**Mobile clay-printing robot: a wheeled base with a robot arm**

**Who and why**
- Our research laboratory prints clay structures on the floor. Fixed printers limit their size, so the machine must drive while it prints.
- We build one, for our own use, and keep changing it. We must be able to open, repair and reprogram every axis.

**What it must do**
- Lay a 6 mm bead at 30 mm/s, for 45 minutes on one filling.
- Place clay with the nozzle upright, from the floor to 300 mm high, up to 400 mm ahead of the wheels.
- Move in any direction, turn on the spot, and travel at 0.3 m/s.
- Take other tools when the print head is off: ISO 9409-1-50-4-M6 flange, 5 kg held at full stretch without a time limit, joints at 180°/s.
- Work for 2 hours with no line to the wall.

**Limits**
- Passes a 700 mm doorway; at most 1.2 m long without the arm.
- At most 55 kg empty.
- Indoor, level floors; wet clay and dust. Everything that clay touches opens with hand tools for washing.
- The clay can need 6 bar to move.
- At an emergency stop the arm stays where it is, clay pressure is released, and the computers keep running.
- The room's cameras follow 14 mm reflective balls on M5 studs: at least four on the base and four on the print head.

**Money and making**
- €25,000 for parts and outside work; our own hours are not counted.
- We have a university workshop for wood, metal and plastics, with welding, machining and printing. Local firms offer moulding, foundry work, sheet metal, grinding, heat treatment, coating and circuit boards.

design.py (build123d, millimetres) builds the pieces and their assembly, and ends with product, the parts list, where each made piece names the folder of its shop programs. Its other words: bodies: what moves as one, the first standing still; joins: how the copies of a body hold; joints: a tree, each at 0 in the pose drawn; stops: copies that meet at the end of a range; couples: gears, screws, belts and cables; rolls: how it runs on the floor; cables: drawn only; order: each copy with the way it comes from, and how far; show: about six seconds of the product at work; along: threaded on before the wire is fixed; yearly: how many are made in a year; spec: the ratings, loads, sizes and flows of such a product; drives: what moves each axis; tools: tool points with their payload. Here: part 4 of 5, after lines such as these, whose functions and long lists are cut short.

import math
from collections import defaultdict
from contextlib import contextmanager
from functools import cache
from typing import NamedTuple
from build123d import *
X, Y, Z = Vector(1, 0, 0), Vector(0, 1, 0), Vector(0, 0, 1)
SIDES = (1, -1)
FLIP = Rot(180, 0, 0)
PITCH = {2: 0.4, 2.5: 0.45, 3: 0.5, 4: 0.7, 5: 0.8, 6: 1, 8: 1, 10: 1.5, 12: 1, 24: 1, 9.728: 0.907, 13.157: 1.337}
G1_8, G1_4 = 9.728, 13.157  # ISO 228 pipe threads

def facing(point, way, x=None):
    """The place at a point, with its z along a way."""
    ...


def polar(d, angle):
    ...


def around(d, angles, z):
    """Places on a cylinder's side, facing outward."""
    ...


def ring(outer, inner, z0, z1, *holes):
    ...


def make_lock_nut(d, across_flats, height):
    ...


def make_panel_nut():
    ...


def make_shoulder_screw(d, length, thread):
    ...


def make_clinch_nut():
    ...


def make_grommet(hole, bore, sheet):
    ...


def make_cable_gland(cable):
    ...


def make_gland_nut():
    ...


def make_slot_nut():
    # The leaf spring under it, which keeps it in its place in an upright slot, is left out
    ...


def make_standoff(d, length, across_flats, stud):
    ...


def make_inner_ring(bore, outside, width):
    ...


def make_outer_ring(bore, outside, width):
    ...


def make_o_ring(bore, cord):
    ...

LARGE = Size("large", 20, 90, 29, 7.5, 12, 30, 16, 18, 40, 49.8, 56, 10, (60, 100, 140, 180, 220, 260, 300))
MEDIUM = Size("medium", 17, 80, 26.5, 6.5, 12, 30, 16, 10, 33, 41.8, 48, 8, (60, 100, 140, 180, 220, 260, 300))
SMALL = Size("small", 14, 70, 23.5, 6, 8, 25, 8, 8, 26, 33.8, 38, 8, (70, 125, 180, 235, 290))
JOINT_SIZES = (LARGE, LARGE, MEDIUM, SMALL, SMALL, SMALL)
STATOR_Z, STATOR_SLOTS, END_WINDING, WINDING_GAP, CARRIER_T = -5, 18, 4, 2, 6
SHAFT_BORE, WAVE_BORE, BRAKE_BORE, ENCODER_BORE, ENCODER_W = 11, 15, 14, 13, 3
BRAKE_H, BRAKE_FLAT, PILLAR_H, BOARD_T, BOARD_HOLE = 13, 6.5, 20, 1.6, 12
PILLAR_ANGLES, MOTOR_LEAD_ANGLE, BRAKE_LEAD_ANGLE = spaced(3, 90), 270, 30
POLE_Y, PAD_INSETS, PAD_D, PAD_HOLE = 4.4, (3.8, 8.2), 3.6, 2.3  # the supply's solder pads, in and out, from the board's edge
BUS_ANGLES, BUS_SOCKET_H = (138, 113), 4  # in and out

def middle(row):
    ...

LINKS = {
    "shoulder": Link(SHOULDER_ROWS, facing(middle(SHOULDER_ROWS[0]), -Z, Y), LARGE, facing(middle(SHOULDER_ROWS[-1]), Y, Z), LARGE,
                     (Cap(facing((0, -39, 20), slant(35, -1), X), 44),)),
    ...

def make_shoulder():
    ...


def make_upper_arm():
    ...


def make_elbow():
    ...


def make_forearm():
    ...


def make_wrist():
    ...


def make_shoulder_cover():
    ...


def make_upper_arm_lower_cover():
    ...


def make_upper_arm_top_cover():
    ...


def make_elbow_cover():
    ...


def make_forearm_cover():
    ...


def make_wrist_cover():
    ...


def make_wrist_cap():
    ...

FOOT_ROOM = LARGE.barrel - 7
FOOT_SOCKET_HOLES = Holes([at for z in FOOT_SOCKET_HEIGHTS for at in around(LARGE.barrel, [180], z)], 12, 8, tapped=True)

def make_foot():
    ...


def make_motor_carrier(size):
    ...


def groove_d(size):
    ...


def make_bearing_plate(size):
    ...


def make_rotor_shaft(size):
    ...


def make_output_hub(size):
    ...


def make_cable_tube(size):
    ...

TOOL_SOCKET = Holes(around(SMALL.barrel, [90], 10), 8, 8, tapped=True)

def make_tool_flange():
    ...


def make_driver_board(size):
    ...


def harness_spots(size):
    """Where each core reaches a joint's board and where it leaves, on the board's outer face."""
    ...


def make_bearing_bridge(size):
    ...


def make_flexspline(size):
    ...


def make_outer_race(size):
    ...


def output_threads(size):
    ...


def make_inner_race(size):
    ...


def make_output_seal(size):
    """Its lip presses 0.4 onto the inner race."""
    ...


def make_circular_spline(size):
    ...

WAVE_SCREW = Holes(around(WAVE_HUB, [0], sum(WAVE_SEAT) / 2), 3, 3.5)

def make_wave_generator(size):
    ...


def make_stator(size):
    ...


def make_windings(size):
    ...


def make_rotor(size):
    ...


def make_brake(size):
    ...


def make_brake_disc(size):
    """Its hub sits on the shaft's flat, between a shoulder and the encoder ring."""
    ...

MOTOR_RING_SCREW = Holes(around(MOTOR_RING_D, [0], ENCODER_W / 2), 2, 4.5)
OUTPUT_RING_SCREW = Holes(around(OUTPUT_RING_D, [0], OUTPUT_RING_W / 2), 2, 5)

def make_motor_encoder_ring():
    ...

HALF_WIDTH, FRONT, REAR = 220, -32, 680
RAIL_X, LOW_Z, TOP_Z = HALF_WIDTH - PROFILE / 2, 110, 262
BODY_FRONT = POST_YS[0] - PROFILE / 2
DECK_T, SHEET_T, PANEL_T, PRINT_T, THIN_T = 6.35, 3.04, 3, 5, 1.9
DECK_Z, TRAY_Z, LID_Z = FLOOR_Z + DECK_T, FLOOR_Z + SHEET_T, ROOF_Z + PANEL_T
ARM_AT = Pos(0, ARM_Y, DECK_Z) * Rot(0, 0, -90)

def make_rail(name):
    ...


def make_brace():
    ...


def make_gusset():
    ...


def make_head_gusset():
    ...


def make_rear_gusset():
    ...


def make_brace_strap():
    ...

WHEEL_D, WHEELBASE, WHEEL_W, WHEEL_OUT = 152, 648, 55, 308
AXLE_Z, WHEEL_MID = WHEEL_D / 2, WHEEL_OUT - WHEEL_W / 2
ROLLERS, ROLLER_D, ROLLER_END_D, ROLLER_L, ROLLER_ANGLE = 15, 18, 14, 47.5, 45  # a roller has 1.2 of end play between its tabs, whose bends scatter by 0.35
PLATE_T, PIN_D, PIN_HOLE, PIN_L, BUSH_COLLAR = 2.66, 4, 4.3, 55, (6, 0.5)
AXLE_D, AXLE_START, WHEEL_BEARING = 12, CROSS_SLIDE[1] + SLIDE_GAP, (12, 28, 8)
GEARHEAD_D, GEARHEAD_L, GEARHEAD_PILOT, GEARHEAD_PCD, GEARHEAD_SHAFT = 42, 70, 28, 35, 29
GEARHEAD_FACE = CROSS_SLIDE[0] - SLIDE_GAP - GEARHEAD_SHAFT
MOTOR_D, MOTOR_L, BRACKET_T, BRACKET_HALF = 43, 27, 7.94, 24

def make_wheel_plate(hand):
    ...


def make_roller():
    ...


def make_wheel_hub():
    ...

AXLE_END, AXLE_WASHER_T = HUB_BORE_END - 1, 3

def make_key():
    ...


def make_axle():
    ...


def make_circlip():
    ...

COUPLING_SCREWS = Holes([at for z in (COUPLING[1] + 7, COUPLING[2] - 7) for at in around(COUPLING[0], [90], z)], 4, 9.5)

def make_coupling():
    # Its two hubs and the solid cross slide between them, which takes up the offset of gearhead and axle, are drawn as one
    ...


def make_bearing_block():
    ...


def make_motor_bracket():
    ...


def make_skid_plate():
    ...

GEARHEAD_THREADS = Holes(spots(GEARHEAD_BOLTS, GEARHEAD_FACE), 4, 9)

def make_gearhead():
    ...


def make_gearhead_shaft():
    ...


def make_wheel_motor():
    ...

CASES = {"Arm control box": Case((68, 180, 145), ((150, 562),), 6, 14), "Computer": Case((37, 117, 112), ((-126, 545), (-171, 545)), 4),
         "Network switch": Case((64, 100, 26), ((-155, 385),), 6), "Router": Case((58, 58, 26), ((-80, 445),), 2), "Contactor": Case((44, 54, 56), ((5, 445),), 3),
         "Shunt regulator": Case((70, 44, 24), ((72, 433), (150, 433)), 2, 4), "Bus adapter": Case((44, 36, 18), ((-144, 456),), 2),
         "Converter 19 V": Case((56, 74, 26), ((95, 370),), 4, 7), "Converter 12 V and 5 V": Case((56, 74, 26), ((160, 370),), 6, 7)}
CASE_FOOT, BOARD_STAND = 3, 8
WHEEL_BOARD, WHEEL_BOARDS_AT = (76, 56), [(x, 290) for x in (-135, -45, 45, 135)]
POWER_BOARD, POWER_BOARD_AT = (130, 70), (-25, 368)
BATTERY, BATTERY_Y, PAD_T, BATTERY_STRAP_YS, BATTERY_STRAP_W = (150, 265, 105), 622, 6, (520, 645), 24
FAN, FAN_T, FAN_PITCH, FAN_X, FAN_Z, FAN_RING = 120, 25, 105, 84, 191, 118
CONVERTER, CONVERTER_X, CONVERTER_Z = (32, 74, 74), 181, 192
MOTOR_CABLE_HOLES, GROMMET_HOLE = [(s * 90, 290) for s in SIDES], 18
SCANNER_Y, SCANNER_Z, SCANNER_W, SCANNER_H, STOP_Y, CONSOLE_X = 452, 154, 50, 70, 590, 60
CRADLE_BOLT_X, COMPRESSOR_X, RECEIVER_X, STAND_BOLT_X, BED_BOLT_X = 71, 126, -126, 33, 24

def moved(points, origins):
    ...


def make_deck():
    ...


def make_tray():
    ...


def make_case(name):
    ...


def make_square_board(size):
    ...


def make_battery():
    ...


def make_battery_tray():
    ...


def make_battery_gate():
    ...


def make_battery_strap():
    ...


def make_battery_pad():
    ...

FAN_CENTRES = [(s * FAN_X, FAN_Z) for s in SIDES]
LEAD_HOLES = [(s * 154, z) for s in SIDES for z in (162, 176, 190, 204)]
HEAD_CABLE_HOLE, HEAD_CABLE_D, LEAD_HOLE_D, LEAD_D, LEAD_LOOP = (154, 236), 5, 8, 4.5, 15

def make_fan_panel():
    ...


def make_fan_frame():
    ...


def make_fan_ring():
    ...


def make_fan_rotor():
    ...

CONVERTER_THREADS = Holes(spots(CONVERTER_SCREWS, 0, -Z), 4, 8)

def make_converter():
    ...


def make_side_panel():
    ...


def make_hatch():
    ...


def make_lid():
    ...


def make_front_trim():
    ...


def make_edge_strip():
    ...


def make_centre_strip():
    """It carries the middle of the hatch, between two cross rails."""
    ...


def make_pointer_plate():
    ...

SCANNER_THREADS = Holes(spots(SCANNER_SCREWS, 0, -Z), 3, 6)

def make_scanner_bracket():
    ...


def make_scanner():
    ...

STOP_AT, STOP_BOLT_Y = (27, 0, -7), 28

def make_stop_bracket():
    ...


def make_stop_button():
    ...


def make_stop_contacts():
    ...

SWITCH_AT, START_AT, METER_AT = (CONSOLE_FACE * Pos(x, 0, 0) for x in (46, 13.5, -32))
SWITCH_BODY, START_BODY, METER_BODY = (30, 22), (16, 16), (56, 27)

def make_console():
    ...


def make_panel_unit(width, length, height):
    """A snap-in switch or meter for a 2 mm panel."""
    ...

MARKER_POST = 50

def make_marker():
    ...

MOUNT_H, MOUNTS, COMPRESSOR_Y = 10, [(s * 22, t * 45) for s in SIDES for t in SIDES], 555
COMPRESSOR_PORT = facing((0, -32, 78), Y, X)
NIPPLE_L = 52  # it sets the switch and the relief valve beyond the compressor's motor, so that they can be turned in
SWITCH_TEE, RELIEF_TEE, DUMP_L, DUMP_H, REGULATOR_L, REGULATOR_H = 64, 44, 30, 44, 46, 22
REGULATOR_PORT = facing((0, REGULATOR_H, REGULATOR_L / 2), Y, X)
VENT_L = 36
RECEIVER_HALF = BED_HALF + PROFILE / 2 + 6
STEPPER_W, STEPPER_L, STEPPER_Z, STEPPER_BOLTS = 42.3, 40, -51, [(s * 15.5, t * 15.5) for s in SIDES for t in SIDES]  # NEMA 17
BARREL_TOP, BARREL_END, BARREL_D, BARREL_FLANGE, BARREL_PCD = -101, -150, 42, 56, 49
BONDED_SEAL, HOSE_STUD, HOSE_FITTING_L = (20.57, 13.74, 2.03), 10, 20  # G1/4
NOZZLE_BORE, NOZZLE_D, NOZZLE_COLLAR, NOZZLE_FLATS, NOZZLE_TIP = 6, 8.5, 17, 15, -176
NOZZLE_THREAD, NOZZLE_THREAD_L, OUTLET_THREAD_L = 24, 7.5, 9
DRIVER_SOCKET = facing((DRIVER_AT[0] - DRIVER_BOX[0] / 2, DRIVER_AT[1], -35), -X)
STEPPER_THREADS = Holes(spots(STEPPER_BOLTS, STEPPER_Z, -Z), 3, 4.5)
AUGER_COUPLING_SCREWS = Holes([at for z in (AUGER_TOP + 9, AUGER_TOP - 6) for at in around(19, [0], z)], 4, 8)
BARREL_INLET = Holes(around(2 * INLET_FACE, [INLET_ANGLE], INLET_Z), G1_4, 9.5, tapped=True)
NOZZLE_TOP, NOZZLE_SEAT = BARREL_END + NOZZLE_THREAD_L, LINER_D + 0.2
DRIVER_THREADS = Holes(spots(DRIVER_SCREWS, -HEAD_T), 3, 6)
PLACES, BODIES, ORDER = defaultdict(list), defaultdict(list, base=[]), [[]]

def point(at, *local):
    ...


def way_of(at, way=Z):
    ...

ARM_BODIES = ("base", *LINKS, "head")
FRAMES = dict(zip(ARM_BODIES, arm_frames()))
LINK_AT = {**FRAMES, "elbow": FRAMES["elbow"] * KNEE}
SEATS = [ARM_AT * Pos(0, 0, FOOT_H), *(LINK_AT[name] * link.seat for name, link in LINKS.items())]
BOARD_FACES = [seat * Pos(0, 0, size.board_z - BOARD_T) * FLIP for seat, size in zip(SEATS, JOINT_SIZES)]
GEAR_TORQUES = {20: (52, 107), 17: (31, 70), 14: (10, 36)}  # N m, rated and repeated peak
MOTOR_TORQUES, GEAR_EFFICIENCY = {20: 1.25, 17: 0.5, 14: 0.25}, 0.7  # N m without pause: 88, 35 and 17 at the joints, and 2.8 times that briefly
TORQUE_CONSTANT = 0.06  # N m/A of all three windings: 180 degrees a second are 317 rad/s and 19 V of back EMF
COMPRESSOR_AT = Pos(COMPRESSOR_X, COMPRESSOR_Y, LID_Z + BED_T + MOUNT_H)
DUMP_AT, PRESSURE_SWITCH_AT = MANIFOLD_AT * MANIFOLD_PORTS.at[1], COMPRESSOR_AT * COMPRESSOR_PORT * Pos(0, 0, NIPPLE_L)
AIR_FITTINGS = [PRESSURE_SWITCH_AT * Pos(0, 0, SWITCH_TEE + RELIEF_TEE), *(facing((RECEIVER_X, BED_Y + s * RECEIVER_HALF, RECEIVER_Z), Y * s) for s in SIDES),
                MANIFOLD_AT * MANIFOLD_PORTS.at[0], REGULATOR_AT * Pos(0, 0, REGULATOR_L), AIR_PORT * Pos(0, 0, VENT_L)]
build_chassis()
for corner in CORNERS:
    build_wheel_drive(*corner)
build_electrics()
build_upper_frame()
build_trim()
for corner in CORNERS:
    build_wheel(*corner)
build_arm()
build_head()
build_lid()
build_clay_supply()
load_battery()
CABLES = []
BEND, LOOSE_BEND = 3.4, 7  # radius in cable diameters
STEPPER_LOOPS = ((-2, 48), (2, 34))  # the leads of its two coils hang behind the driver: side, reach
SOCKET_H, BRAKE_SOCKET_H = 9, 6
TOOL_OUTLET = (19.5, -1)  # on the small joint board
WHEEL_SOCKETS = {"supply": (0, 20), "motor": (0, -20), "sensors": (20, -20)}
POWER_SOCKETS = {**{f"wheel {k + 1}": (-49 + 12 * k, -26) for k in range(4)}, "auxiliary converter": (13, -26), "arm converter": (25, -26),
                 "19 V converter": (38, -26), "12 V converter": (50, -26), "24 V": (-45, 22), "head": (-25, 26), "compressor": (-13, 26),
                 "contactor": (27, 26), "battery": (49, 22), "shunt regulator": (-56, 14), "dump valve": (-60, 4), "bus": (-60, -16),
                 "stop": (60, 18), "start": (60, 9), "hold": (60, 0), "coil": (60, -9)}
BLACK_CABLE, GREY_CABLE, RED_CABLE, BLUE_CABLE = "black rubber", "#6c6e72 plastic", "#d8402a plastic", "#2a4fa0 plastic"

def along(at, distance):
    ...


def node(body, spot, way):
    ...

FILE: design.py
def lead(d, finish, spots, bodies=None, bend=BEND):
    """A cable in straight runs with rounded corners."""
    spots, bodies = [Vector(p) for p in spots], bodies or ["base"] * len(spots)
    runs = [b - a for a, b in zip(spots, spots[1:])]
    wanted = [0, *(bend * d * math.tan(math.radians(a.get_angle(b)) / 2) for a, b in zip(runs, runs[1:])), 0]
    room = [min(1, run.length / (a + b + 0.001)) for run, a, b in zip(runs, wanted, wanted[1:])]
    through = [node(bodies[0], spots[0], runs[0])]
    for k in range(1, len(runs)):
        setback = wanted[k] * min(room[k - 1:k + 1])
        through += [node(bodies[k], spots[k] + run.normalized() * setback * s, run) for run, s in ((runs[k - 1], -1), (runs[k], 1))]
    through.append(node(bodies[-1], spots[-1], runs[-1]))
    CABLES.append({"d": d, "finish": finish, "through": through[:1] + [b for a, b in zip(through, through[1:]) if math.dist(a[1], b[1]) > 0.3]})


def patch(d, finish, start, rise, end, drop, *via, bend=BEND):
    """A cable on the base from one socket to another; it leaves each along its z."""
    lead(d, finish, [start.position, along(start, rise), *via, along(end, drop), end.position], bend=bend)


def tangents(spots):
    return [(b - a).normalized() * (c - b).length + (c - b).normalized() * (b - a).length for a, b, c in zip(spots, spots[1:], spots[2:])]


def free_run(start, stations, end):
    """The nodes of a line that hangs freely from the base to the head, through (body, point) stations."""
    ways = tangents([start.position, *(Vector(p) for _, p in stations), end.position])
    return [node("base", start.position, way_of(start)), *(node(body, p, way) for (body, p), way in zip(stations, ways)), node("head", end.position, -way_of(end))]


def power_socket(name, shift=0):
    return Pos(*POWER_BOARD_AT, TRAY_Z + BOARD_STAND + BOARD_T + SOCKET_H) * Pos(*POWER_SOCKETS[name]) * Pos(0, shift)


def wheel_socket(k, name):
    return Pos(*WHEEL_BOARDS_AT[k], TRAY_Z + BOARD_STAND + BOARD_T + SOCKET_H) * Pos(*WHEEL_SOCKETS[name])


def case_socket(name, number, which=0):
    return PLACES[name][which] * CASES[name].sockets[number]


def beside(spots, offset):
    """The corners of a core that keeps its place in a bundle, which runs through the spots."""
    spots = [Vector(p) for p in spots]
    runs, out = [(b - a).normalized() for a, b in zip(spots, spots[1:])], []
    for spot, before, after in zip(spots, runs[:1] + runs, runs + runs[-1:]):
        offset -= before * (offset.dot(before + after) / before.dot(before + after))
        out.append(spot + offset)
    return out


def sleeve(body, spot, way, d, length, finish):
    lead(d, finish, [Vector(spot) - Vector(way) * (s * length / 2) for s in SIDES], [body] * 2)


def inline_plug(body, spot, way):
    sleeve(body, spot, way, 11, 26, "#e8b020 plastic")


def tie_round(body, spot, way, tail):
    """A nylon tie round the hose, with its tail left on."""
    tie = Plane(spot, x_dir=X - Vector(way) * way[0], z_dir=way).location
    loop = [node(body, at.position, way_of(at, X)) for at in (tie * place for place in around(HOSE_D + TIE_D, range(0, 271, 90), 0))]
    CABLES.append({"d": TIE_D, "finish": "white plastic", "through": loop + [node(body, Vector(spot) + tail, Vector(tail))]})


HOSE_D, WRAP_D, TIE_D, TIE_TAILS = 14, 14, 3, {6: (70, 0, 8), 10: (12, -6, 36)}
HOSE_BANDS = {3: ("black plastic", 4), 5: ("white plastic", 18)}  # a tie and a turn of tape, by station


def tied_to(name, angle):
    """Lays a nylon tie round a link, and gives the station at which it holds the wrapped cable, at that angle from the link's x."""
    a, b, thick = row = LINKS[name].rows[4]
    at = LINK_AT[name] * facing(middle(row), X.cross(Vector(b) - Vector(a)), X)

    def outside(d, turn):
        u, v = polar(1, angle + turn)
        return (thick + d) * u, (math.dist(a, b) + d) * v

    held = outside(WRAP_D + 2, 0)
    loop = [outside(TIE_D, turn) for turn in range(45, 316, 15)] + moved([polar(WRAP_D + TIE_D, angle + turn) for turn in (-50, 0, 50)], [held])
    spots = [Vector(point(at, *p)) for p in loop + loop[:3]]
    CABLES.append({"d": TIE_D, "finish": "white plastic", "through": [node(name, p, way) for p, way in zip(spots[1:], tangents(spots))]})
    return name, point(at, *held)


# The harness's way through each link with its slack, in the link's frame
HARNESS_WAYS = {"shoulder": [(0, 0, -86), (30, 12, -78), (22, -30, -70), (-28, -26, -58), (-4, -46, -40)],
                "upper arm": [(0, 116, 0), (0, 112, 100), (0, 0, 125), (0, -8, 190), (22, -44, 240)],
                "elbow": [(0, 92, 0), (24, 94, -30), (-24, 92, -70), (18, 84, -106), (0, 45, -112)],
                "forearm": [(0, 0, 131), (0, -36, 124), (18, -58, 98), (-21, -60, 76), (10, -71, 61), (0, -84, 42)],
                "wrist": [(0, 32, 0), (-8, 44, -22), (29, 53, -10), (49, 40, 3), (60, 21, 23)]}
HOSE_STATIONS = [("base", (4, 295, 390)), ("shoulder", (22, 250, 545)), ("upper arm", (50, 190, 700)), ("upper arm", (150, 60, 770)), ("elbow", (260, -70, 722)),
                 ("elbow", (289, -128, 655)), ("elbow", (292, -165, 587)), ("forearm", (248, -185, 452)), ("wrist", (236, -160, 310)), ("head", (234, -188, 215))]

# The head's cable hangs in three service loops: forward over the deck, behind the elbow, and behind the wrist.
WRAP_STATIONS = [*(("base", (HEAD_CABLE_HOLE[0], y, HEAD_CABLE_HOLE[1])) for y in (262, 228, 194, 182)), ("base", (154, 120, 223)), ("base", (147, 58, 217)),
                 ("base", (122, 12, 249)), ("base", (102, 10, 305)), ("shoulder", (106, 54, 350)), ("upper arm", (130, 116, 376)), tied_to("upper arm", 50),
                 ("upper arm", (164, 184, 495)), ("upper arm", (186, 174, 560)), ("upper arm", (192, 118, 588)), ("elbow", (176, 50, 574)), tied_to("elbow", 180),
                 ("elbow", (203, -74, 553)), ("elbow", (222, -106, 502)), ("elbow", (234, -90, 440)), ("forearm", (236, -58, 384)), ("forearm", (216, -68, 322)),
                 ("wrist", (182, -130, 302)), ("head", (165, -198, 296))]


CORE_D, PAIR_D, CORE_CIRCLE, CORE_LOOP, LACING_D, LACING_Z = 2.7, 2.4, 3.2, 20.5, 0.5, 8.5
# The harness's cores: diameter, colour and angle in the cable tube
CORES = {"plus": (CORE_D, RED_CABLE, 40), "minus": (CORE_D, BLACK_CABLE, 280), "bus": (PAIR_D, GREY_CABLE, 160)}
FOOT_LOOP = [polar(FOOT_ROOM - 24, angle) for angle in (225, 300, 15, 90)]
INLET_RISES = (18, 15, 16, 19, 11, 16)  # how far over each board the harness turns in to it
PLUG_RUNS = (2, 3, 1, 4, 2)  # the run of the harness's way in which each link's plug lies


def through_joint(k, d, finish, outlet, lay, way, end=()):
    """A core from a spot on a joint's board through its cable tube and along a way in the next link."""
    face = BOARD_FACES[k]
    core = beside([along(face, CORE_LOOP), *way], way_of(SEATS[k], polar(CORE_CIRCLE, lay)))
    lead(d, finish, [point(face, *outlet), point(face, *outlet[:2], CORE_LOOP), *core, *end], [ARM_BODIES[k]] * 3 + [ARM_BODIES[k + 1]] * (len(way) + len(end)))


def arriving(k, core):
    x, y, z = harness_spots(JOINT_SIZES[k])[core][0]
    return [point(BOARD_FACES[k], x, y, height) for height in (INLET_RISES[k], z)]


def harness_way(name):
    return [Vector(point(LINK_AT[name], *p)) for p in HARNESS_WAYS[name]]


def foot_way(socket):
    return [along(ARM_AT * socket, -3), *(Vector(point(ARM_AT, *p, socket.position.Z)) for p in FOOT_LOOP)]


def wire_harness(core):
    (d, finish, lay), socket = CORES[core], FOOT_SOCKET_HOLES.at[core == "bus"]
    lead(d, finish, [*beside(foot_way(socket), way_of(ARM_AT * socket, polar(CORE_CIRCLE, lay))), *arriving(0, core)])
    for k, name in enumerate(LINKS):
        through_joint(k, d, finish, harness_spots(JOINT_SIZES[k])[core][1], lay, harness_way(name), arriving(k + 1, core))


def lace_cores(k):
    """Lacing tape round the bridge's post and the two supply cores that leave a board."""
    size, reach = JOINT_SIZES[k], POLE_Y + (CORE_D + LACING_D) / 2
    inner, outer = LACING_D - size.recess_d / 2, -LACING_D - size.tie_post_d / 2
    loop = [(inner, 0), (inner, reach), (outer, reach), (outer, -reach), (inner, -reach), (inner, -LACING_D)]
    lead(LACING_D, "white plastic", [point(BOARD_FACES[k], *p, LACING_Z) for p in loop], [ARM_BODIES[k]] * len(loop))


def wire_arm():
    for core in CORES:
        wire_harness(core)
    runs = [foot_way(FOOT_SOCKET_HOLES.at[0])[2:4], *(harness_way(name)[run:run + 2] for name, run in zip(LINKS, PLUG_RUNS))]
    for body, (a, b) in zip(ARM_BODIES, runs):
        inline_plug(body, (a + b) / 2, (b - a).normalized())
    for k in range(len(LINKS)):
        lace_cores(k)
    way = [along(FRAMES["head"] * TOOL_SOCKET.at[0], depth) for depth in (-SMALL.barrel / 2, -3)]
    for finish, outlet, lay in ((RED_CABLE, (*TOOL_OUTLET, BUS_SOCKET_H), 0), (GREY_CABLE, harness_spots(SMALL)["bus"][1], 180)):
        through_joint(5, PAIR_D, finish, outlet, lay, way)
    for size, seat, on in zip(JOINT_SIZES, SEATS, ARM_BODIES):
        d, pitch = (1.7, 3) if size is SMALL else (2.4, 3.5)
        for spot in moved([(-pitch, 0), (0, 0), (pitch, 0)], [polar(size.lead_pcd, MOTOR_LEAD_ANGLE)]):
            lead(d, RED_CABLE, [point(seat, *spot, z) for z in (STATOR_Z - size.stack - END_WINDING, size.board_z + SOCKET_H)], [on] * 2)
        socket, level = polar(size.lead_pcd, BRAKE_LEAD_ANGLE), size.carrier_end - 6
        lead(1.5, BLUE_CABLE, [point(seat, *polar(size.brake_d, BRAKE_LEAD_ANGLE + 14), level), point(seat, *socket, level), point(seat, *socket, size.board_z + BRAKE_SOCKET_H)], [on] * 3)


def wire_drives():
    under = LOW_Z - 18
    for k, (x, _) in enumerate(WHEEL_BOARDS_AT):
        side, axle, turn = math.copysign(1, x), *((0, -1) if k in (0, 3) else (WHEELBASE, 1))
        for name, d, shift, rise in (("motor", 4.5, 2.5, 20), ("sensors", 3, -2.5, 14)):
            hole_x, hole_y = side * (MOTOR_CABLE_HOLES[0][0] + shift), MOTOR_CABLE_HOLES[0][1] + 3 * turn
            socket, motor = wheel_socket(k, name), facing((side * (GEARHEAD_FACE - GEARHEAD_L - 6.5 + 1.6 * shift), axle - turn * MOTOR_D / 2, AXLE_Z), Y * -turn)
            patch(d, BLACK_CABLE, socket, rise, motor, 90, (hole_x, hole_y, socket.position.Z + rise), (hole_x, hole_y, under))
        patch(4, GREY_CABLE, power_socket(f"wheel {k + 1}"), 18, wheel_socket(k, "supply"), 18)
    for s, feed in zip(SIDES, ("arm converter", "auxiliary converter")):
        output = case_socket("Arm control box", 0) if s > 0 else power_socket("24 V")
        ends = [*(power_socket(feed, 2.5 * t) for t in (-1, 1)), *(output * Pos(0, 2.5 * t) for t in (-1, 1))]
        for (x, z), end in zip([p for p in LEAD_HOLES if p[0] * s > 0], ends):
            front = BODY_FRONT - PANEL_T - CONVERTER[2]
            way = [(x, front - LEAD_LOOP, z), (x, 275, z)] + ([] if way_of(end).Z > 0.5 else [(x, 380, z)])
            patch(LEAD_D, RED_CABLE, facing((x + 2 * s * LEAD_LOOP, front, z), -Y), LEAD_LOOP, end, z + 22 - end.position.Z if way_of(end).Z > 0.5 else 30, *way)
    for number, at, d in zip((1, 2), PLACES["Foot plug"] + PLACES["Bus plug"], (8.5, 5)):
        patch(d, BLACK_CABLE, at * Pos(0, 0, 38), (40, 22)[number - 1], case_socket("Arm control box", number), 30, (0, 325, 190 + 14 * number))
    line = free_run(power_socket("head"), [("base", (-42, 392, 205)), ("base", (10, 380, 238)), ("base", (125, 320, 241)), *WRAP_STATIONS], FRAMES["head"] * DRIVER_SOCKET)
    CABLES.extend([{"d": HEAD_CABLE_D, "finish": BLACK_CABLE, "through": line}, {"d": WRAP_D, "finish": GREY_CABLE, "through": line[6:-2]}])
    inline_plug(*line[-2])
    back = DRIVER_SOCKET.position.X
    for y, reach in STEPPER_LOOPS:
        loop = [(back, y - 12, -60), (back - reach, y - 12, -60), (back - reach, y, -18), (back + 14, y, -18), (back + 42, y, -38), (-STEPPER_W / 2, y, -38)]
        lead(3, BLACK_CABLE, [point(FRAMES["head"], *p) for p in loop], ["head"] * len(loop), LOOSE_BEND)


def wire_supply():
    console = Pos(CONSOLE_X, REAR, TOP_Z)
    for s, finish in zip(SIDES, (RED_CABLE, BLACK_CABLE)):  # 4 mm2 each
        line, load, meter = (console * SWITCH_AT * facing((x, 4 * s, -13), -Z) for x in (9, 0, -9))
        patch(LEAD_D, finish, facing((BATTERY[0] / 2, 700 + 4 * s, 165), X), 32, line, 35)
        patch(LEAD_D, finish, load, 45, power_socket("battery", 3.6 * s), 45 - 3 * s, (98, 480, 220 - 4 * s))
        patch(2, finish, meter, 10, console * METER_AT * facing((15, 4 * s, -13), -Z), 10)
        patch(LEAD_D, RED_CABLE, power_socket("contactor") * Pos(3.6 * s, 0), 60, case_socket("Contactor", 0) * Pos(3.6 * s, 0), 22)
    patch(2.5, BLUE_CABLE, power_socket("coil"), 58, case_socket("Contactor", 1), 18)
    patch(2.5, BLUE_CABLE, power_socket("hold"), 70, case_socket("Contactor", 2), 30)
    for s in SIDES:
        patch(1.6, BLUE_CABLE, console * START_AT * facing((4 * s, 0, -13), -Z), 18, power_socket("start", s), 88 + s, (62 + s, 660, 240 + s), (50 + s, 480, 240 + s))
    patch(LEAD_D, RED_CABLE, power_socket("shunt regulator"), 40, case_socket("Shunt regulator", 1), 32)
    patch(LEAD_D, RED_CABLE, case_socket("Arm control box", 5), 36, case_socket("Shunt regulator", 1, 1), 60)
    patch(2.5, BLACK_CABLE, power_socket("dump valve"), 28, DUMP_AT * facing((11, DUMP_H - 10, DUMP_L / 2), X), 14,
          (-100, 480, 154), (-100, 670, 154), (-175, 705, 160), (-175, 705, 384), (-175, 600, 384))
    stop = [Pos(HALF_WIDTH, STOP_Y, TOP_Z) * Pos(STOP_AT) * facing((x, -19, -PRINT_T - 12), -Y) for x in (-7, 7)]
    patch(3, GREY_CABLE, stop[0], 20, case_socket("Arm control box", 3), 16, (192, 500, 238), (192, 456, 238))
    patch(3, GREY_CABLE, stop[1], 90, power_socket("stop"), 75, (190, 430, 244))
    pressure = PRESSURE_SWITCH_AT * facing((0, 21, SWITCH_TEE / 2), Y, X)
    patch(4, RED_CABLE, power_socket("compressor"), 28, pressure * facing((11, 0, -5), X), 38, (60, 412, 165), (104, 480, 150), (104, 670, 150), (175, 705, 160),
          (175, 705, 378), (175, 668, 378), (175, 668, 296), (175, 634, 296))
    for spot in ((175, 705, LID_Z), (175, 668, 340)):
        inline_plug("base", spot, Z)
    patch(3, RED_CABLE, pressure * facing((-11, 0, -5), -X), 26, COMPRESSOR_AT * facing((-26, 25, 30), -X), 12)
    for name, feed in (("Converter 19 V", "19 V converter"), ("Converter 12 V and 5 V", "12 V converter")):
        patch(3.5, RED_CABLE, power_socket(feed), 33 if "19" in name else 22, case_socket(name, 0), 14)
    for k in range(2):
        patch(3.5, BLACK_CABLE, case_socket("Converter 19 V", 2 + k), 50 + 16 * k, case_socket("Computer", 3, k), 40 + 14 * k)
        patch(2.5, BLACK_CABLE, case_socket("Converter 12 V and 5 V", 1 + k), 30 + 45 * k, facing((FAN_CENTRES[k][0], BODY_FRONT + FAN_T, FAN_Z), Y), 14)
        patch(2.5, BLACK_CABLE, case_socket("Converter 12 V and 5 V", 4 + k), 72, case_socket(("Network switch", "Router")[k], 0), 72)


def wire_signals():
    for number, end in enumerate((case_socket("Arm control box", 4), case_socket("Router", 1), case_socket("Computer", 2, 1), case_socket("Computer", 2)), 1):
        patch(4, BLUE_CABLE, case_socket("Network switch", number + (number > 1)), (88, 24, 45, 45)[number - 1], end, 24)
    for k, s in enumerate(SIDES):
        scanner = facing((s * (HALF_WIDTH - SCANNER_W / 2), SCANNER_Y, SCANNER_Z + 12), X * -s)
        if s > 0:
            patch(4.2, GREY_CABLE, scanner, 14, case_socket("Computer", 0), 20, (150, 452, 152), (65, 452, 178), (35, 481, 166), (-70, 481, 166), (-95, 463, 162))
        else:
            lead(4.2, GREY_CABLE, [scanner.position, along(case_socket("Computer", 0, 1), 30), case_socket("Computer", 0, 1).position])
    patch(3, GREY_CABLE, power_socket("bus"), 24, case_socket("Bus adapter", 0), 22, (-112, 425, 166))
    patch(3, GREY_CABLE, case_socket("Bus adapter", 1), 20, case_socket("Computer", 1), 14)


def lay_hoses():
    compressor, receiver_rear, receiver_front, manifold, regulator, cylinder = (at * Pos(0, 0, 4) for at in AIR_FITTINGS)
    patch(6, BLACK_CABLE, compressor, 40, receiver_rear, 40, (135, 775, 278), (-126, 775, 278))
    patch(6, BLACK_CABLE, receiver_front, 115, manifold, 25, (RECEIVER_X, 322, 432), bend=LOOSE_BEND)
    patch(6, BLACK_CABLE, regulator, 120, cylinder, 45, (-60, cylinder.position.Y + 45, 365))
    inlet, outlet = (at * Pos(0, 0, HOSE_FITTING_L - 2) for at in PLACES["Hose fitting"])
    hose = free_run(outlet, HOSE_STATIONS, inlet)
    CABLES.append({"d": HOSE_D, "finish": "#c9bca8 plastic", "through": hose})  # PTFE, full of clay
    for station, tail in TIE_TAILS.items():
        tie_round(*hose[station], tail)
    for station, (finish, width) in HOSE_BANDS.items():
        sleeve(*hose[station], HOSE_D + 1, width, finish)


def flow(medium, bar, bore, start, end):
    return {"of": medium, "bar": bar, "bore": bore, "in": point(start, 0, 0, 0), "out": point(end, 0, 0, 0)}


# Passages between the hoses: receiver, manifold with dump valve and regulator, and the extruder from its inlet along the flight to the nozzle.
FLOWS = [flow("air", 8, 3.5, *AIR_FITTINGS[1:3]), flow("air", 8, 3.5, *AIR_FITTINGS[3:5]),
         flow("clay paste", 6, 2.5, FRAMES["head"] * BARREL_INLET.at[0], FRAMES["head"] * Pos(0, 0, NOZZLE_TIP + 2))]
wire_arm()
wire_drives()
wire_supply()
wire_signals()
lay_hoses()


# ---------------------------------------------------------------- list of pieces
ALLOY, SHEET, EXTRUSION, CASTING = "aluminium 6061-T6", "aluminium 5052-H32", "aluminium 6063-T6", "aluminium A356"
BRIGHT, BLACK, WHITE = "aluminium", "black anodised", "white paint"
ORANGE, BLUE, NAVY = "#f4562a plastic", "#1c4596 plastic", "#1b2a6e plastic"
GEARMOTOR = "flat brushless motor 24 V 70 W with Hall sensors and planetary gearbox 42 mm, 80 to 1, 15 N m"
LIT_FAN = "axial fan 120 x 120 x 25 with brushless motor and light ring, 12 V 3 W"
STEPPER = "hybrid stepper motor, 42 mm square, 40 long, 0.42 N m, 1.5 A"
GAUGE = "pressure gauge 40 mm, back entry G1/8, 0 to 10 bar"
STANDARDS = {"Cap": "ISO4762", "Button": "ISO7380", "Countersunk": "ISO10642", "Set": "ISO4026", "Tapping": "TAPPING"}


def made(material, finish, **words):
    return {"material": material, "finish": finish, **words}


def bought(name, finish, grams, threads=None, **words):
    return {"bought": name, "finish": finish, "grams": grams, **({"threads": threads} if threads else {}), **words}


def thread(at, d, length, male=False, pitch=None):
    return {"male": male, "d": d, "pitch": pitch or PITCH[d], "from": point(at, 0, 0, 0), "to": point(at, 0, 0, -length)}


SOCKET_THREADS, PLUG_THREADS = [thread(Pos(), 12, 5, True), thread(Pos(0, 0, 10), 12, 7.5, True)], [thread(Pos(0, 0, 10), 12, 7)]


def tapped(holes):
    return [thread(at, holes.d, holes.depth) for at in holes.at]


def standoff_threads(d, length, stud):
    return [thread(Pos(), d, stud, True), thread(Pos(0, 0, length), d, 6)]


def inline_threads(length):
    return [thread(Pos(), G1_8, 6, True), thread(Pos(0, 0, length), G1_8, 8)]


def cased(case, name, finish, grams):
    return bought(name, finish, grams, tapped(CASES[case].threads))


def reducer(size):
    return f"strain wave reducer, high-torque hat type {size.gear} with crossed roller bearing, 100 to 1, {GEAR_TORQUES[size.gear][0]} N m"


def brake(size):
    torque = {56: 1.3, 48: 0.6, 38: 0.3}[size.brake_d]
    return f"slim spring-applied brake {torque} N m, 24 V, bore {BRAKE_BORE} with a flat, {size.brake_d} x {BRAKE_H}"


def motor(size):
    return f"frameless torque motor {size.stator_d} x {size.stack}, bore {size.rotor_bore}, {MOTOR_TORQUES[size.gear]} N m, 24 V, 3800 rpm, wound for {TORQUE_CONSTANT} N m/A"


PIECES = {
    "Side rail": made(EXTRUSION, BLACK),
    "Top rail": made(EXTRUSION, BLACK),
    "Cross rail": made(EXTRUSION, BLACK),
    "Post": made(EXTRUSION, BLACK),
    "Brace": made(EXTRUSION, BLACK),
    "Gusset": made(SHEET, BRIGHT),
    "Head gusset": made(SHEET, BRIGHT),
    "Rear gusset": made(SHEET, BRIGHT),
    "Brace strap": made(SHEET, BLACK),
    "Deck": made(ALLOY, BRIGHT),
    "Tray": made(SHEET, BRIGHT),
    "Skid plate": made(SHEET, BLACK),
    "Bearing block": made(ALLOY, BLACK),
    "Motor bracket": made(ALLOY, BRIGHT),
    "Axle": made("steel C45", "blackened steel"),
    "Coupling": bought("all-metal Oldham coupling 30 x 36, keyed bores 12 and 12, 30 N m, offset 0.8", "blackened steel", 140, tapped(COUPLING_SCREWS)),
    "Wheel hub": made(ALLOY, BRIGHT),
    "Right hand wheel plate": made(SHEET, BRIGHT),
    "Left hand wheel plate": made(SHEET, BRIGHT),
    "Roller": bought(f"mecanum roller {ROLLER_D} x {ROLLER_L}, polyurethane 90 A on a core with two flanged bushes, bore 4", "#2c2c2e plastic", 12, material="polyurethane"),
    "Roller pin": bought("shoulder screw 4 x 55 with M3 x 5, alloy steel 12.9", "blackened steel", 6.5, [thread(Pos(0, 0, -PIN_L), 3, 5, True)]),
    "Clinch nut": {"bought": "CLINCH M4"},
    "Lock nut": {"bought": "ISO10511 M3"},
    "Fan nut": {"bought": "ISO10511 M4"},
    "Panel nut": {"bought": "ISO4032 M5"},
    "Gearhead": bought(GEARMOTOR, "blackened steel", 420, tapped(GEARHEAD_THREADS)),
    "Wheel motor": bought(GEARMOTOR, "bright steel", 141),
    "Gearhead shaft": bought(GEARMOTOR, "bright steel", 40),
    "Wheel bearing inner ring": {"bought": "BEARING 6001"},
    "Wheel bearing outer ring": {"bought": "BEARING 6001"},
    "Key": bought("parallel key DIN 6885 A 4 x 4 x 14", "bright steel", 1.6),
    "Circlip": bought("shaft circlip DIN 471 12 x 1, groove 11.5 x 1.1", "blackened steel", 0.6, material="spring steel", flexible=True),
    "Axle washer": bought("hardened clamping washer DIN 6340, 6.4 x 17 x 3", "blackened steel", 4.6),
    "Slot nut": bought("hammer nut with leaf spring for profile 20, slot 6, M5, steel", "zinc steel", 1.2, [thread(Pos(0, 0, 1.3), 5, 4.4)]),
    "Fan panel": made("acrylic", "black plastic"),
    "Side panel": made("acrylic", NAVY),
    "Front trim": made("acrylic", NAVY),
    "Hatch": made("acrylic", "clear"),
    "Lid": made("acrylic", "#34343a plastic"),
    "Edge strip": made("PETG", ORANGE),
    "Centre strip": made("PETG", ORANGE),
    "Pointer plate": made("PETG", ORANGE),
    "Scanner bracket": made("PETG", NAVY),
    "Stop bracket": made("PETG", NAVY),
    "Console": made("PETG", BLUE),
    "Battery tray": made(SHEET, BLACK),
    "Battery gate": made(SHEET, BLACK),
    "Battery strap": made(SHEET, BLACK),
    "Battery pad": made("rubber EPDM", "black rubber"),
    "Wheel driver board": made("FR4", "green"),
    "Power board": made("FR4", "green"),
    "Lead grommet": bought("cable grommet for an 8 mm hole, grips 4.5 mm, EPDM", "black rubber", 0.3, material="rubber EPDM"),
    "Cable gland": bought("cable gland M12 x 1.5 for 3 to 6.5 mm, polyamide", "black plastic", 4, [thread(Pos(), 12, 8, True, 1.5)]),
    "Gland nut": bought("gland lock nut M12 x 1.5, brass", "nickel", 3, [thread(Pos(0, 0, 4), 12, 4, False, 1.5)]),
    "Grommet": bought("open cable grommet for an 18 mm hole, bore 14, EPDM", "black rubber", 1, material="rubber EPDM"),
    "Board standoff": bought("brass board pillar M3, 8 high, with stud", "brass", 1.8, standoff_threads(3, BOARD_STAND, 4)),
    "Battery": bought("lithium-ion battery 48 V 20 Ah with protection board, thermistor, 40 A fuse and charging socket", "#3a3a3c plastic", 6000),
    "Arm control box": cased("Arm control box", "robot arm DC control box 24 V 20 A with stop input and current limit", BLACK, 1600),
    "Computer": cased("Computer", "mini computer 19 V 65 W", "dark grey paint", 550),
    "Network switch": cased("Network switch", "Ethernet switch, 5 ports, 100 Mbit/s, 5 V", "dark grey paint", 200),
    "Router": cased("Router", "wireless router 5 V", "white plastic", 45),
    "Contactor": cased("Contactor", "DC contactor 50 A with auxiliary make contact, coil 48 V with suppressor", "black plastic", 190),
    "Shunt regulator": cased("Shunt regulator", "shunt regulator for 24 V servo drives, clamps at 27 V, resistor 1.2 ohm 50 W, 20 A briefly", BRIGHT, 120),
    "Bus adapter": cased("Bus adapter", "isolated USB to RS-485 adapter with bias and terminating resistors", "black plastic", 35),
    "Converter 19 V": cased("Converter 19 V", "DC-DC converter 48 V to 19 V 8 A, potted", BRIGHT, 200),
    "Converter 12 V and 5 V": cased("Converter 12 V and 5 V", "DC-DC converter 48 V to 12 V 2 A and 5 V 5 A, potted", BRIGHT, 180),
    "Converter 24 V": bought("DC-DC converter 48 V to 24 V 20 A, potted in a finned case", BLACK, 300, tapped(CONVERTER_THREADS)),
    "Fan frame": bought(LIT_FAN, "black plastic", 105),
    "Fan light ring": bought(LIT_FAN, "#bfe6ff plastic", 10),
    "Fan rotor": bought(LIT_FAN, "#222226 plastic", 45),
    "Laser scanner": bought("laser scanner 240 degrees, 4 m, 5 V 0.5 A, USB", "black plastic", 160, tapped(SCANNER_THREADS)),
    "Stop button": bought("emergency stop head 22 mm, mushroom 40, latching", "#c0281e plastic", 35, [thread(Pos(), 22, 14, True, 1)]),
    "Stop contacts": bought("contact block with ring nut for a 22 mm head, 2 NC, 60 V 3 A", "dark grey plastic", 30, [thread(Pos(0, 0, -PRINT_T), 22, 10, False, 1)]),
    "Main switch": bought("snap-in two-pole rocker circuit breaker 60 V DC 30 A", "#c0281e plastic", 25),
    "Start button": bought("snap-in push button 16 x 16, 1 NO, 60 V 1 A", "white plastic", 6),
    "Battery meter": bought("snap-in battery meter 48 V", "black plastic", 25),
    "Marker post": bought("male-female hexagon standoff M5 x 50 + 5, 10 across flats, aluminium", BLACK, 11, standoff_threads(5, MARKER_POST, 5)),
    "Marker": bought("reflective tracking marker 14 mm on an M5 stud", "#b4b4b4 plastic", 3, [thread(Pos(), 5, 5, True)]),
    "Foot": made(CASTING, WHITE),
    "Shoulder": made(CASTING, WHITE),
    "Upper arm": made(CASTING, WHITE),
    "Elbow": made(CASTING, WHITE),
    "Forearm": made(CASTING, WHITE),
    "Wrist": made(CASTING, WHITE),
    "Shoulder cover": made("ASA", "white plastic"),
    "Upper arm lower cover": made("ASA", "white plastic"),
    "Upper arm top cover": made("ASA", "white plastic"),
    "Elbow cover": made("ASA", "white plastic"),
    "Forearm cover": made("ASA", "white plastic"),
    "Wrist cover": made("ASA", "white plastic"),
    "Orange cap": made("PETG", ORANGE),
    "Tool flange": made(ALLOY, BRIGHT),
    "Large motor carrier": made(ALLOY, BRIGHT),
    "Medium motor carrier": made(ALLOY, BRIGHT),
    "Small motor carrier": made(ALLOY, BRIGHT),
    "Large bearing plate": made(ALLOY, BRIGHT),
    "Medium bearing plate": made(ALLOY, BRIGHT),
    "Small bearing plate": made(ALLOY, BRIGHT),
    "Large rotor shaft": made("steel C45", "blackened steel"),
    "Medium rotor shaft": made("steel C45", "blackened steel"),
    "Small rotor shaft": made("steel C45", "blackened steel"),
    "Large output hub": made(ALLOY, BRIGHT),
    "Medium output hub": made(ALLOY, WHITE),
    "Small output hub": made(ALLOY, BRIGHT),
    "Wrist output hub": made(ALLOY, WHITE),
    "Large cable tube": made("stainless steel 304", "stainless steel"),
    "Medium cable tube": made("stainless steel 304", "stainless steel"),
    "Small cable tube": made("stainless steel 304", "stainless steel"),
    "Large bearing bridge": made("phenolic laminate", "#7a4a26 plastic"),
    "Medium bearing bridge": made("phenolic laminate", "#7a4a26 plastic"),
    "Small bearing bridge": made("phenolic laminate", "#7a4a26 plastic"),
    "Large flexspline": bought(reducer(LARGE), "grey steel", 80),
    "Medium flexspline": bought(reducer(MEDIUM), "grey steel", 62),
    "Small flexspline": bought(reducer(SMALL), "grey steel", 48),
    "Large outer race": bought(reducer(LARGE), "grey steel", 270),
    "Medium outer race": bought(reducer(MEDIUM), "grey steel", 205),
    "Small outer race": bought(reducer(SMALL), "grey steel", 125),
    "Large output seal": bought(reducer(LARGE), "black rubber", 3, material="rubber NBR"),
    "Medium output seal": bought(reducer(MEDIUM), "black rubber", 3, material="rubber NBR"),
    "Small output seal": bought(reducer(SMALL), "black rubber", 3, material="rubber NBR"),
    "Large inner race": bought(reducer(LARGE), "bright steel", 265, tapped(output_threads(LARGE))),
    "Medium inner race": bought(reducer(MEDIUM), "bright steel", 175, tapped(output_threads(MEDIUM))),
    "Small inner race": bought(reducer(SMALL), "bright steel", 125, tapped(output_threads(SMALL))),
    "Large circular spline": bought(reducer(LARGE), "grey steel", 95),
    "Medium circular spline": bought(reducer(MEDIUM), "grey steel", 62),
    "Small circular spline": bought(reducer(SMALL), "grey steel", 50),
    "Large wave generator": bought(reducer(LARGE), "bright steel", 97, tapped(WAVE_SCREW)),
    "Medium wave generator": bought(reducer(MEDIUM), "bright steel", 63, tapped(WAVE_SCREW)),
    "Small wave generator": bought(reducer(SMALL), "bright steel", 55, tapped(WAVE_SCREW)),
    "Large stator": bought(motor(LARGE), "steel", 161),
    "Medium stator": bought(motor(MEDIUM), "steel", 68),
    "Small stator": bought(motor(SMALL), "steel", 42),
    "Large windings": bought(motor(LARGE), "copper", 110),
    "Medium windings": bought(motor(MEDIUM), "copper", 70),
    "Small windings": bought(motor(SMALL), "copper", 42),
    "Large rotor": bought(motor(LARGE), "nickel", 112),
    "Medium rotor": bought(motor(MEDIUM), "nickel", 54),
    "Small rotor": bought(motor(SMALL), "nickel", 33),
    "Large gear seal": {"bought": "ORING 74x1", "material": "rubber NBR"},
    "Medium gear seal": {"bought": "ORING 64x1", "material": "rubber NBR"},
    "Small gear seal": {"bought": "ORING 54x1", "material": "rubber NBR"},
    "Large brake": bought(brake(LARGE), "blackened steel", 170),
    "Medium brake": bought(brake(MEDIUM), "blackened steel", 115),
    "Small brake": bought(brake(SMALL), "blackened steel", 70),
    "Large brake disc": bought(brake(LARGE), "bright steel", 18),
    "Medium brake disc": bought(brake(MEDIUM), "bright steel", 14),
    "Small brake disc": bought(brake(SMALL), "bright steel", 10),
    "Large joint board": made("FR4", "green"),
    "Medium joint board": made("FR4", "green"),
    "Small joint board": made("FR4", "green"),
    "Motor encoder ring": bought("magnetic encoder ring 21 on a set-screw hub, bore 13, incremental", "dark grey plastic", 4, tapped(MOTOR_RING_SCREW)),
    "Output encoder ring": bought("magnetic encoder ring 19 on a set-screw hub, bore 9.5, absolute track", "dark grey plastic", 5, tapped(OUTPUT_RING_SCREW)),
    "Motor encoder head": bought("incremental magnetic encoder read head, 3.3 V", "black plastic", 0.2),
    "Output encoder head": bought("absolute magnetic encoder read head, 17 bit, 3.3 V", "black plastic", 0.2),
    "Pillar": bought("male-female hexagon standoff M2.5 x 20 + 5, 5 across flats, brass", "brass", 3.5, standoff_threads(2.5, PILLAR_H, 5)),
    "Front bearing inner ring": {"bought": "BEARING 6803"},
    "Front bearing outer ring": {"bought": "BEARING 6803"},
    "Rear bearing inner ring": {"bought": "BEARING 6802"},
    "Rear bearing outer ring": {"bought": "BEARING 6802"},
    "Tube bearing inner ring": bought("sealed ball bearing R1038, 3/8 x 5/8 x 5/32 inch", "bright steel", 1),
    "Tube bearing outer ring": bought("sealed ball bearing R1038, 3/8 x 5/8 x 5/32 inch", "bright steel", 2),
    "Shaft seal": bought("radial shaft seal 17 x 25 x 4, NBR", "black rubber", 2, material="rubber NBR"),
    "Foot socket": bought("M12 power panel socket, L-coded, 63 V, 4 x 16 A, two contacts for each pole", "nickel", 12, SOCKET_THREADS),
    "Foot plug": bought("M12 power cable plug, L-coded, 63 V, 4 x 16 A, two contacts for each pole", "black plastic", 18, PLUG_THREADS),
    "Bus socket": bought("M12 panel socket, A-coded, 4 poles", "nickel", 12, SOCKET_THREADS),
    "Bus plug": bought("M12 cable plug, A-coded, 4 poles", "black plastic", 18, PLUG_THREADS),
    "Blanking plug": bought("closed grommet for a 76 mm hole in 6.35 mm plate, EPDM", "black rubber", 15, material="rubber EPDM"),
    "Tool socket": bought("M8 panel socket, 8 poles, 30 V 1.5 A", "nickel", 5, [thread(Pos(), 8, 5, True)]),
    "Dowel": {"bought": "ISO2338 6x16"},
    "Foot dowel": {"bought": "ISO2338 5x10"},
    "Hub dowel": {"bought": "ISO2338 3x8"},
    "Head plate": made(ALLOY, BLACK),
    "Motor cage": made("PETG", "black plastic"),
    "Marker mast": made("PETG", "#262628 plastic"),
    "Mast washer": {"bought": "ISO7089 M4"},
    "Marker star": made("PETG", "#262628 plastic"),
    "Barrel": made(ALLOY, "#8c1626 anodised", threads=[thread(Pos(0, 0, BARREL_END + OUTLET_THREAD_L), NOZZLE_THREAD, OUTLET_THREAD_L)]),
    "Barrel liner": made("acetal (POM)", "white plastic"),
    "Lantern ring": made("acetal (POM)", "white plastic"),
    "Nozzle": made("stainless steel 303", "stainless steel", threads=[thread(Pos(0, 0, NOZZLE_TOP), NOZZLE_THREAD, NOZZLE_THREAD_L, True)]),
    "Auger": made("stainless steel 420", "stainless steel"),
    "Auger cartridge": made("stainless steel 303", "stainless steel"),
    "Cartridge seal": {"bought": "ORING 20x2", "material": "rubber NBR"},
    "Auger coupling": bought("helical beam coupling 19 x 25, bores 5 and 5, 1 N m", BRIGHT, 16, tapped(AUGER_COUPLING_SCREWS)),
    "Auger seal": bought("pressure shaft seal 8 x 16 x 5, 10 bar, NBR", "black rubber", 1, material="rubber NBR"),
    "Auger bearing inner ring": {"bought": "BEARING 625"},
    "Auger bearing outer ring": {"bought": "BEARING 625"},
    "Stepper": bought(STEPPER, "grey steel", 273, tapped(STEPPER_THREADS)),
    "Stepper shaft": bought(STEPPER, "bright steel", 7),
    "Stepper driver": bought("cased stepper driver with microcontroller, RS-485, 24 V 2 A", "black plastic", 90, tapped(DRIVER_THREADS)),
    "Hose fitting": bought("compression fitting G1/4 for 14 mm tube, 16 bar", "nickel", 45, [thread(Pos(), G1_4, HOSE_STUD, True)]),
    "Bonded seal": bought("bonded seal G 1/4, 13.74 x 20.57 x 2.03, nitrile, 400 bar", "zinc steel", 2.1),
    "Clay cylinder": made(ALLOY, BRIGHT),
    "End cap": made(ALLOY, BRIGHT),
    "End band": made(ALLOY, BRIGHT),
    "Piston": made("acetal (POM)", "white plastic"),
    "Cylinder seal": {"bought": "ORING 92x3", "material": "rubber NBR"},
    "Cradle": made("PETG", BLUE),
    "Cylinder clamp": made("PETG", "white plastic"),
    "Compressor bed": made("PETG", BLUE),
    "Receiver stand": made("PETG", BLUE),
    "Regulator shelf": made("acrylic", ORANGE),
    "Manifold": made(ALLOY, BLACK),
    "Compressor": bought("piston air compressor 24 V 100 W, 8 bar, G1/8", BRIGHT, 1100, [thread(COMPRESSOR_PORT, G1_8, 8)]),
    "Rubber mount": bought("buffer mount 15 x 10 M4, stud and tapped hole", "black plastic", 6, standoff_threads(4, MOUNT_H, 6)),
    "Extension nipple": bought("hexagon extension G1/8, male and female, 52 long", "nickel", 60, inline_threads(NIPPLE_L)),
    "Dump valve": bought("3/2 solenoid valve G1/8, normally closed and venting, 10 bar, 24 V 3 W, with silencer", "black plastic", 95, inline_threads(DUMP_L)),
    "Pressure switch": bought("check valve with pressure switch G1/8, 7 to 8 bar, 24 V 10 A", "brass", 95, inline_threads(SWITCH_TEE)),
    "Relief valve": bought("in-line relief valve G1/8, 9 bar", "brass", 70, inline_threads(RELIEF_TEE)),
    "Air receiver": bought("air receiver 0.35 l, 16 bar, 2 x G1/8", BLACK, 290, [thread(at * Pos(0, 0, RECEIVER_HALF), G1_8, 9) for at in (Pos(), FLIP)]),
    "Regulator": bought("relieving pressure regulator with back-flow valve, G1/8, 0.5 to 8 bar", BRIGHT, 150, [*inline_threads(REGULATOR_L), thread(REGULATOR_PORT, G1_8, 8)]),
    "Gauge": bought(GAUGE, "black plastic", 50, [thread(Pos(), G1_8, 6, True)]),
    "Gauge bezel": bought(GAUGE, "#d8452c plastic", 8),
    "Vent valve": bought("venting ball valve G1/4 to G1/8, 16 bar", "brass", 60, [thread(Pos(), G1_4, 6, True), thread(Pos(0, 0, VENT_L), G1_8, 8)]),
    "Air fitting": bought("push-in fitting G1/8 for 6 mm tube, 10 bar", "nickel", 9, [thread(Pos(), G1_8, 6, True)]),
    "Insert M3": {"bought": "INSERT M3x4"},
    "Insert M4": {"bought": "INSERT M4x6"},
    "Insert M5": {"bought": "INSERT M5x6"},
}
PIECES.update({name: {"bought": f"{STANDARDS[name.split()[0]]} {name.split()[2]}", "finish": "zinc steel"} for name in PLACES if " screw " in name})
for piece_name, entry in PIECES.items():
    if "bought" not in entry:
        entry["folder"] = piece_name.lower().replace(" ", "_")


def copies(name, piece):
    return [at * piece for at in PLACES[name]]


if __name__ == "__main__":
    assembly = Compound(children=[
        *copies("Side rail", make_rail("side rail")),  # Side rail
        *copies("Top rail", make_rail("top rail")),  # Top rail
        *copies("Cross rail", make_rail("cross rail")),  # Cross rail
        *copies("Post", make_rail("post")),  # Post
        *copies("Brace", make_brace()),  # Brace
        *copies("Gusset", make_gusset()),  # Gusset
        *copies("Head gusset", make_head_gusset()),  # Head gusset
        *copies("Rear gusset", make_rear_gusset()),  # Rear gusset
        *copies("Brace strap", make_brace_strap()),  # Brace strap
        *copies("Deck", make_deck()),  # Deck
        *copies("Tray", make_tray()),  # Tray
        *copies("Skid plate", make_skid_plate()),  # Skid plate
        *copies("Bearing block", make_bearing_block()),  # Bearing block
        *copies("Motor bracket", make_motor_bracket()),  # Motor bracket
        *copies("Axle", make_axle()),  # Axle
        *copies("Coupling", make_coupling()),  # Coupling
        *copies("Wheel hub", make_wheel_hub()),  # Wheel hub
        *copies("Right hand wheel plate", make_wheel_plate(1)),  # Right hand wheel plate
        *copies("Left hand wheel plate", make_wheel_plate(-1)),  # Left hand wheel plate
        *copies("Roller", make_roller()),  # Roller
        *copies("Roller pin", make_shoulder_screw(PIN_D, PIN_L, 3)),  # Roller pin
        *copies("Clinch nut", make_clinch_nut()),  # Clinch nut
        *copies("Lock nut", make_lock_nut(3, 5.5, 4)),  # Lock nut
        *copies("Fan nut", make_lock_nut(4, 7, 5)),  # Fan nut
        *copies("Panel nut", make_panel_nut()),  # Panel nut
        *copies("Gearhead", make_gearhead()),  # Gearhead
        *copies("Wheel motor", make_wheel_motor()),  # Wheel motor

        *copies("Gearhead shaft", make_gearhead_shaft()),  # Gearhead shaft
        *copies("Wheel bearing inner ring", make_inner_ring(*WHEEL_BEARING)),  # Wheel bearing inner ring
        *copies("Wheel bearing outer ring", make_outer_ring(*WHEEL_BEARING)),  # Wheel bearing outer ring
        *copies("Key", make_key()),  # Key
        *copies("Circlip", make_circlip()),  # Circlip
        *copies("Axle washer", ring(17, 6.4, 0, AXLE_WASHER_T)),  # Axle washer
        *copies("Slot nut", make_slot_nut()),  # Slot nut
        *copies("Fan panel", make_fan_panel()),  # Fan panel
        *copies("Side panel", make_side_panel()),  # Side panel
        *copies("Front trim", make_front_trim()),  # Front trim
        *copies("Hatch", make_hatch()),  # Hatch
        *copies("Lid", make_lid()),  # Lid
        *copies("Edge strip", make_edge_strip()),  # Edge strip
        *copies("Centre strip", make_centre_strip()),  # Centre strip
        *copies("Pointer plate", make_pointer_plate()),  # Pointer plate
        *copies("Scanner bracket", make_scanner_bracket()),  # Scanner bracket
        *copies("Stop bracket", make_stop_bracket()),  # Stop bracket
        *copies("Console", make_console()),  # Console
        *copies("Battery tray", make_battery_tray()),  # Battery tray
        *copies("Battery gate", make_battery_gate()),  # Battery gate
        *copies("Battery strap", make_battery_strap()),  # Battery strap
        *copies("Battery pad", make_battery_pad()),  # Battery pad
        *copies("Wheel driver board", make_square_board(WHEEL_BOARD)),  # Wheel driver board
        *copies("Power board", make_square_board(POWER_BOARD)),  # Power board
        *copies("Lead grommet", make_grommet(LEAD_HOLE_D, LEAD_D, PANEL_T)),  # Lead grommet
        *copies("Cable gland", make_cable_gland(HEAD_CABLE_D)),  # Cable gland
        *copies("Gland nut", make_gland_nut()),  # Gland nut
        *copies("Grommet", make_grommet(GROMMET_HOLE, 14, SHEET_T)),  # Grommet
        *copies("Board standoff", make_standoff(3, BOARD_STAND, 5.5, 4)),  # Board standoff
        *copies("Battery", make_battery()),  # Battery
        *copies("Arm control box", make_case("Arm control box")),  # Arm control box
        *copies("Computer", make_case("Computer")),  # Computer
        *copies("Network switch", make_case("Network switch")),  # Network switch
        *copies("Router", make_case("Router")),  # Router
        *copies("Contactor", make_case("Contactor")),  # Contactor
        *copies("Shunt regulator", make_case("Shunt regulator")),  # Shunt regulator
        *copies("Bus adapter", make_case("Bus adapter")),  # Bus adapter
        *copies("Converter 19 V", make_case("Converter 19 V")),  # Converter 19 V
        *copies("Converter 12 V and 5 V", make_case("Converter 12 V and 5 V")),  # Converter 12 V and 5 V
        *copies("Converter 24 V", make_converter()),  # Converter 24 V
        *copies("Fan frame", make_fan_frame()),  # Fan frame
        *copies("Fan light ring", make_fan_ring()),  # Fan light ring
        *copies("Fan rotor", make_fan_rotor()),  # Fan rotor
        *copies("Laser scanner", make_scanner()),  # Laser scanner
        *copies("Stop button", make_stop_button()),  # Stop button
        *copies("Stop contacts", make_stop_contacts()),  # Stop contacts
        *copies("Main switch", make_panel_unit(*SWITCH_BODY, 7)),  # Main switch
        *copies("Start button", make_panel_unit(*START_BODY, 5)),  # Start button
        *copies("Battery meter", make_panel_unit(*METER_BODY, 2.5)),  # Battery meter
        *copies("Marker post", make_standoff(5, MARKER_POST, 10, 5)),  # Marker post
        *copies("Marker", make_marker()),  # Marker
        *copies("Foot", make_foot()),  # Foot
        *copies("Shoulder", make_shoulder()),  # Shoulder
        *copies("Upper arm", make_upper_arm()),  # Upper arm
        *copies("Elbow", make_elbow()),  # Elbow
        *copies("Forearm", make_forearm()),  # Forearm
        *copies("Wrist", make_wrist()),  # Wrist
        *copies("Shoulder cover", make_shoulder_cover()),  # Shoulder cover
        *copies("Upper arm lower cover", make_upper_arm_lower_cover()),  # Upper arm lower cover
        *copies("Upper arm top cover", make_upper_arm_top_cover()),  # Upper arm top cover
        *copies("Elbow cover", make_elbow_cover()),  # Elbow cover
        *copies("Forearm cover", make_forearm_cover()),  # Forearm cover
        *copies("Wrist cover", make_wrist_cover()),  # Wrist cover
        *copies("Orange cap", make_wrist_cap()),  # Orange cap
        *copies("Tool flange", make_tool_flange()),  # Tool flange
        *copies("Large motor carrier", make_motor_carrier(LARGE)),  # Large motor carrier
        *copies("Medium motor carrier", make_motor_carrier(MEDIUM)),  # Medium motor carrier
        *copies("Small motor carrier", make_motor_carrier(SMALL)),  # Small motor carrier
        *copies("Large bearing plate", make_bearing_plate(LARGE)),  # Large bearing plate
        *copies("Medium bearing plate", make_bearing_plate(MEDIUM)),  # Medium bearing plate
        *copies("Small bearing plate", make_bearing_plate(SMALL)),  # Small bearing plate
        *copies("Large rotor shaft", make_rotor_shaft(LARGE)),  # Large rotor shaft
        *copies("Medium rotor shaft", make_rotor_shaft(MEDIUM)),  # Medium rotor shaft
        *copies("Small rotor shaft", make_rotor_shaft(SMALL)),  # Small rotor shaft
        *copies("Large output hub", make_output_hub(LARGE)),  # Large output hub
        *copies("Medium output hub", make_output_hub(MEDIUM)),  # Medium output hub
        *copies("Small output hub", make_output_hub(SMALL)),  # Small output hub
        *copies("Wrist output hub", make_output_hub(SMALL)),  # Wrist output hub
        *copies("Large cable tube", make_cable_tube(LARGE)),  # Large cable tube
        *copies("Medium cable tube", make_cable_tube(MEDIUM)),  # Medium cable tube
        *copies("Small cable tube", make_cable_tube(SMALL)),  # Small cable tube
        *copies("Large bearing bridge", make_bearing_bridge(LARGE)),  # Large bearing bridge
        *copies("Medium bearing bridge", make_bearing_bridge(MEDIUM)),  # Medium bearing bridge
        *copies("Small bearing bridge", make_bearing_bridge(SMALL)),  # Small bearing bridge
        *copies("Large flexspline", make_flexspline(LARGE)),  # Large flexspline
        *copies("Medium flexspline", make_flexspline(MEDIUM)),  # Medium flexspline
        *copies("Small flexspline", make_flexspline(SMALL)),  # Small flexspline
        *copies("Large outer race", make_outer_race(LARGE)),  # Large outer race
        *copies("Medium outer race", make_outer_race(MEDIUM)),  # Medium outer race
        *copies("Small outer race", make_outer_race(SMALL)),  # Small outer race
        *copies("Large output seal", make_output_seal(LARGE)),  # Large output seal
        *copies("Medium output seal", make_output_seal(MEDIUM)),  # Medium output seal
        *copies("Small output seal", make_output_seal(SMALL)),  # Small output seal
        *copies("Large inner race", make_inner_race(LARGE)),  # Large inner race
        *copies("Medium inner race", make_inner_race(MEDIUM)),  # Medium inner race
        *copies("Small inner race", make_inner_race(SMALL)),  # Small inner race
        *copies("Large circular spline", make_circular_spline(LARGE)),  # Large circular spline
        *copies("Medium circular spline", make_circular_spline(MEDIUM)),  # Medium circular spline
        *copies("Small circular spline", make_circular_spline(SMALL)),  # Small circular spline
        *copies("Large wave generator", make_wave_generator(LARGE)),  # Large wave generator
        *copies("Medium wave generator", make_wave_generator(MEDIUM)),  # Medium wave generator
        *copies("Small wave generator", make_wave_generator(SMALL)),  # Small wave generator
        *copies("Large stator", make_stator(LARGE)),  # Large stator
        *copies("Medium stator", make_stator(MEDIUM)),  # Medium stator
        *copies("Small stator", make_stator(SMALL)),  # Small stator
        *copies("Large windings", make_windings(LARGE)),  # Large windings
        *copies("Medium windings", make_windings(MEDIUM)),  # Medium windings
        *copies("Small windings", make_windings(SMALL)),  # Small windings
        *copies("Large rotor", make_rotor(LARGE)),  # Large rotor
        *copies("Medium rotor", make_rotor(MEDIUM)),  # Medium rotor
        *copies("Small rotor", make_rotor(SMALL)),  # Small rotor
        *copies("Large gear seal", make_o_ring(groove_d(LARGE) - 1, 1)),  # Large gear seal
        *copies("Medium gear seal", make_o_ring(groove_d(MEDIUM) - 1, 1)),  # Medium gear seal
        *copies("Small gear seal", make_o_ring(groove_d(SMALL) - 1, 1)),  # Small gear seal
        *copies("Large brake", make_brake(LARGE)),  # Large brake
        *copies("Medium brake", make_brake(MEDIUM)),  # Medium brake
        *copies("Small brake", make_brake(SMALL)),  # Small brake
        *copies("Large brake disc", make_brake_disc(LARGE)),  # Large brake disc
        *copies("Medium brake disc", make_brake_disc(MEDIUM)),  # Medium brake disc
        *copies("Small brake disc", make_brake_disc(SMALL)),  # Small brake disc
        *copies("Large joint board", make_driver_board(LARGE)),  # Large joint board
        *copies("Medium joint board", make_driver_board(MEDIUM)),  # Medium joint board
        *copies("Small joint board", make_driver_board(SMALL)),  # Small joint board
        *copies("Motor encoder ring", make_motor_encoder_ring()),  # Motor encoder ring
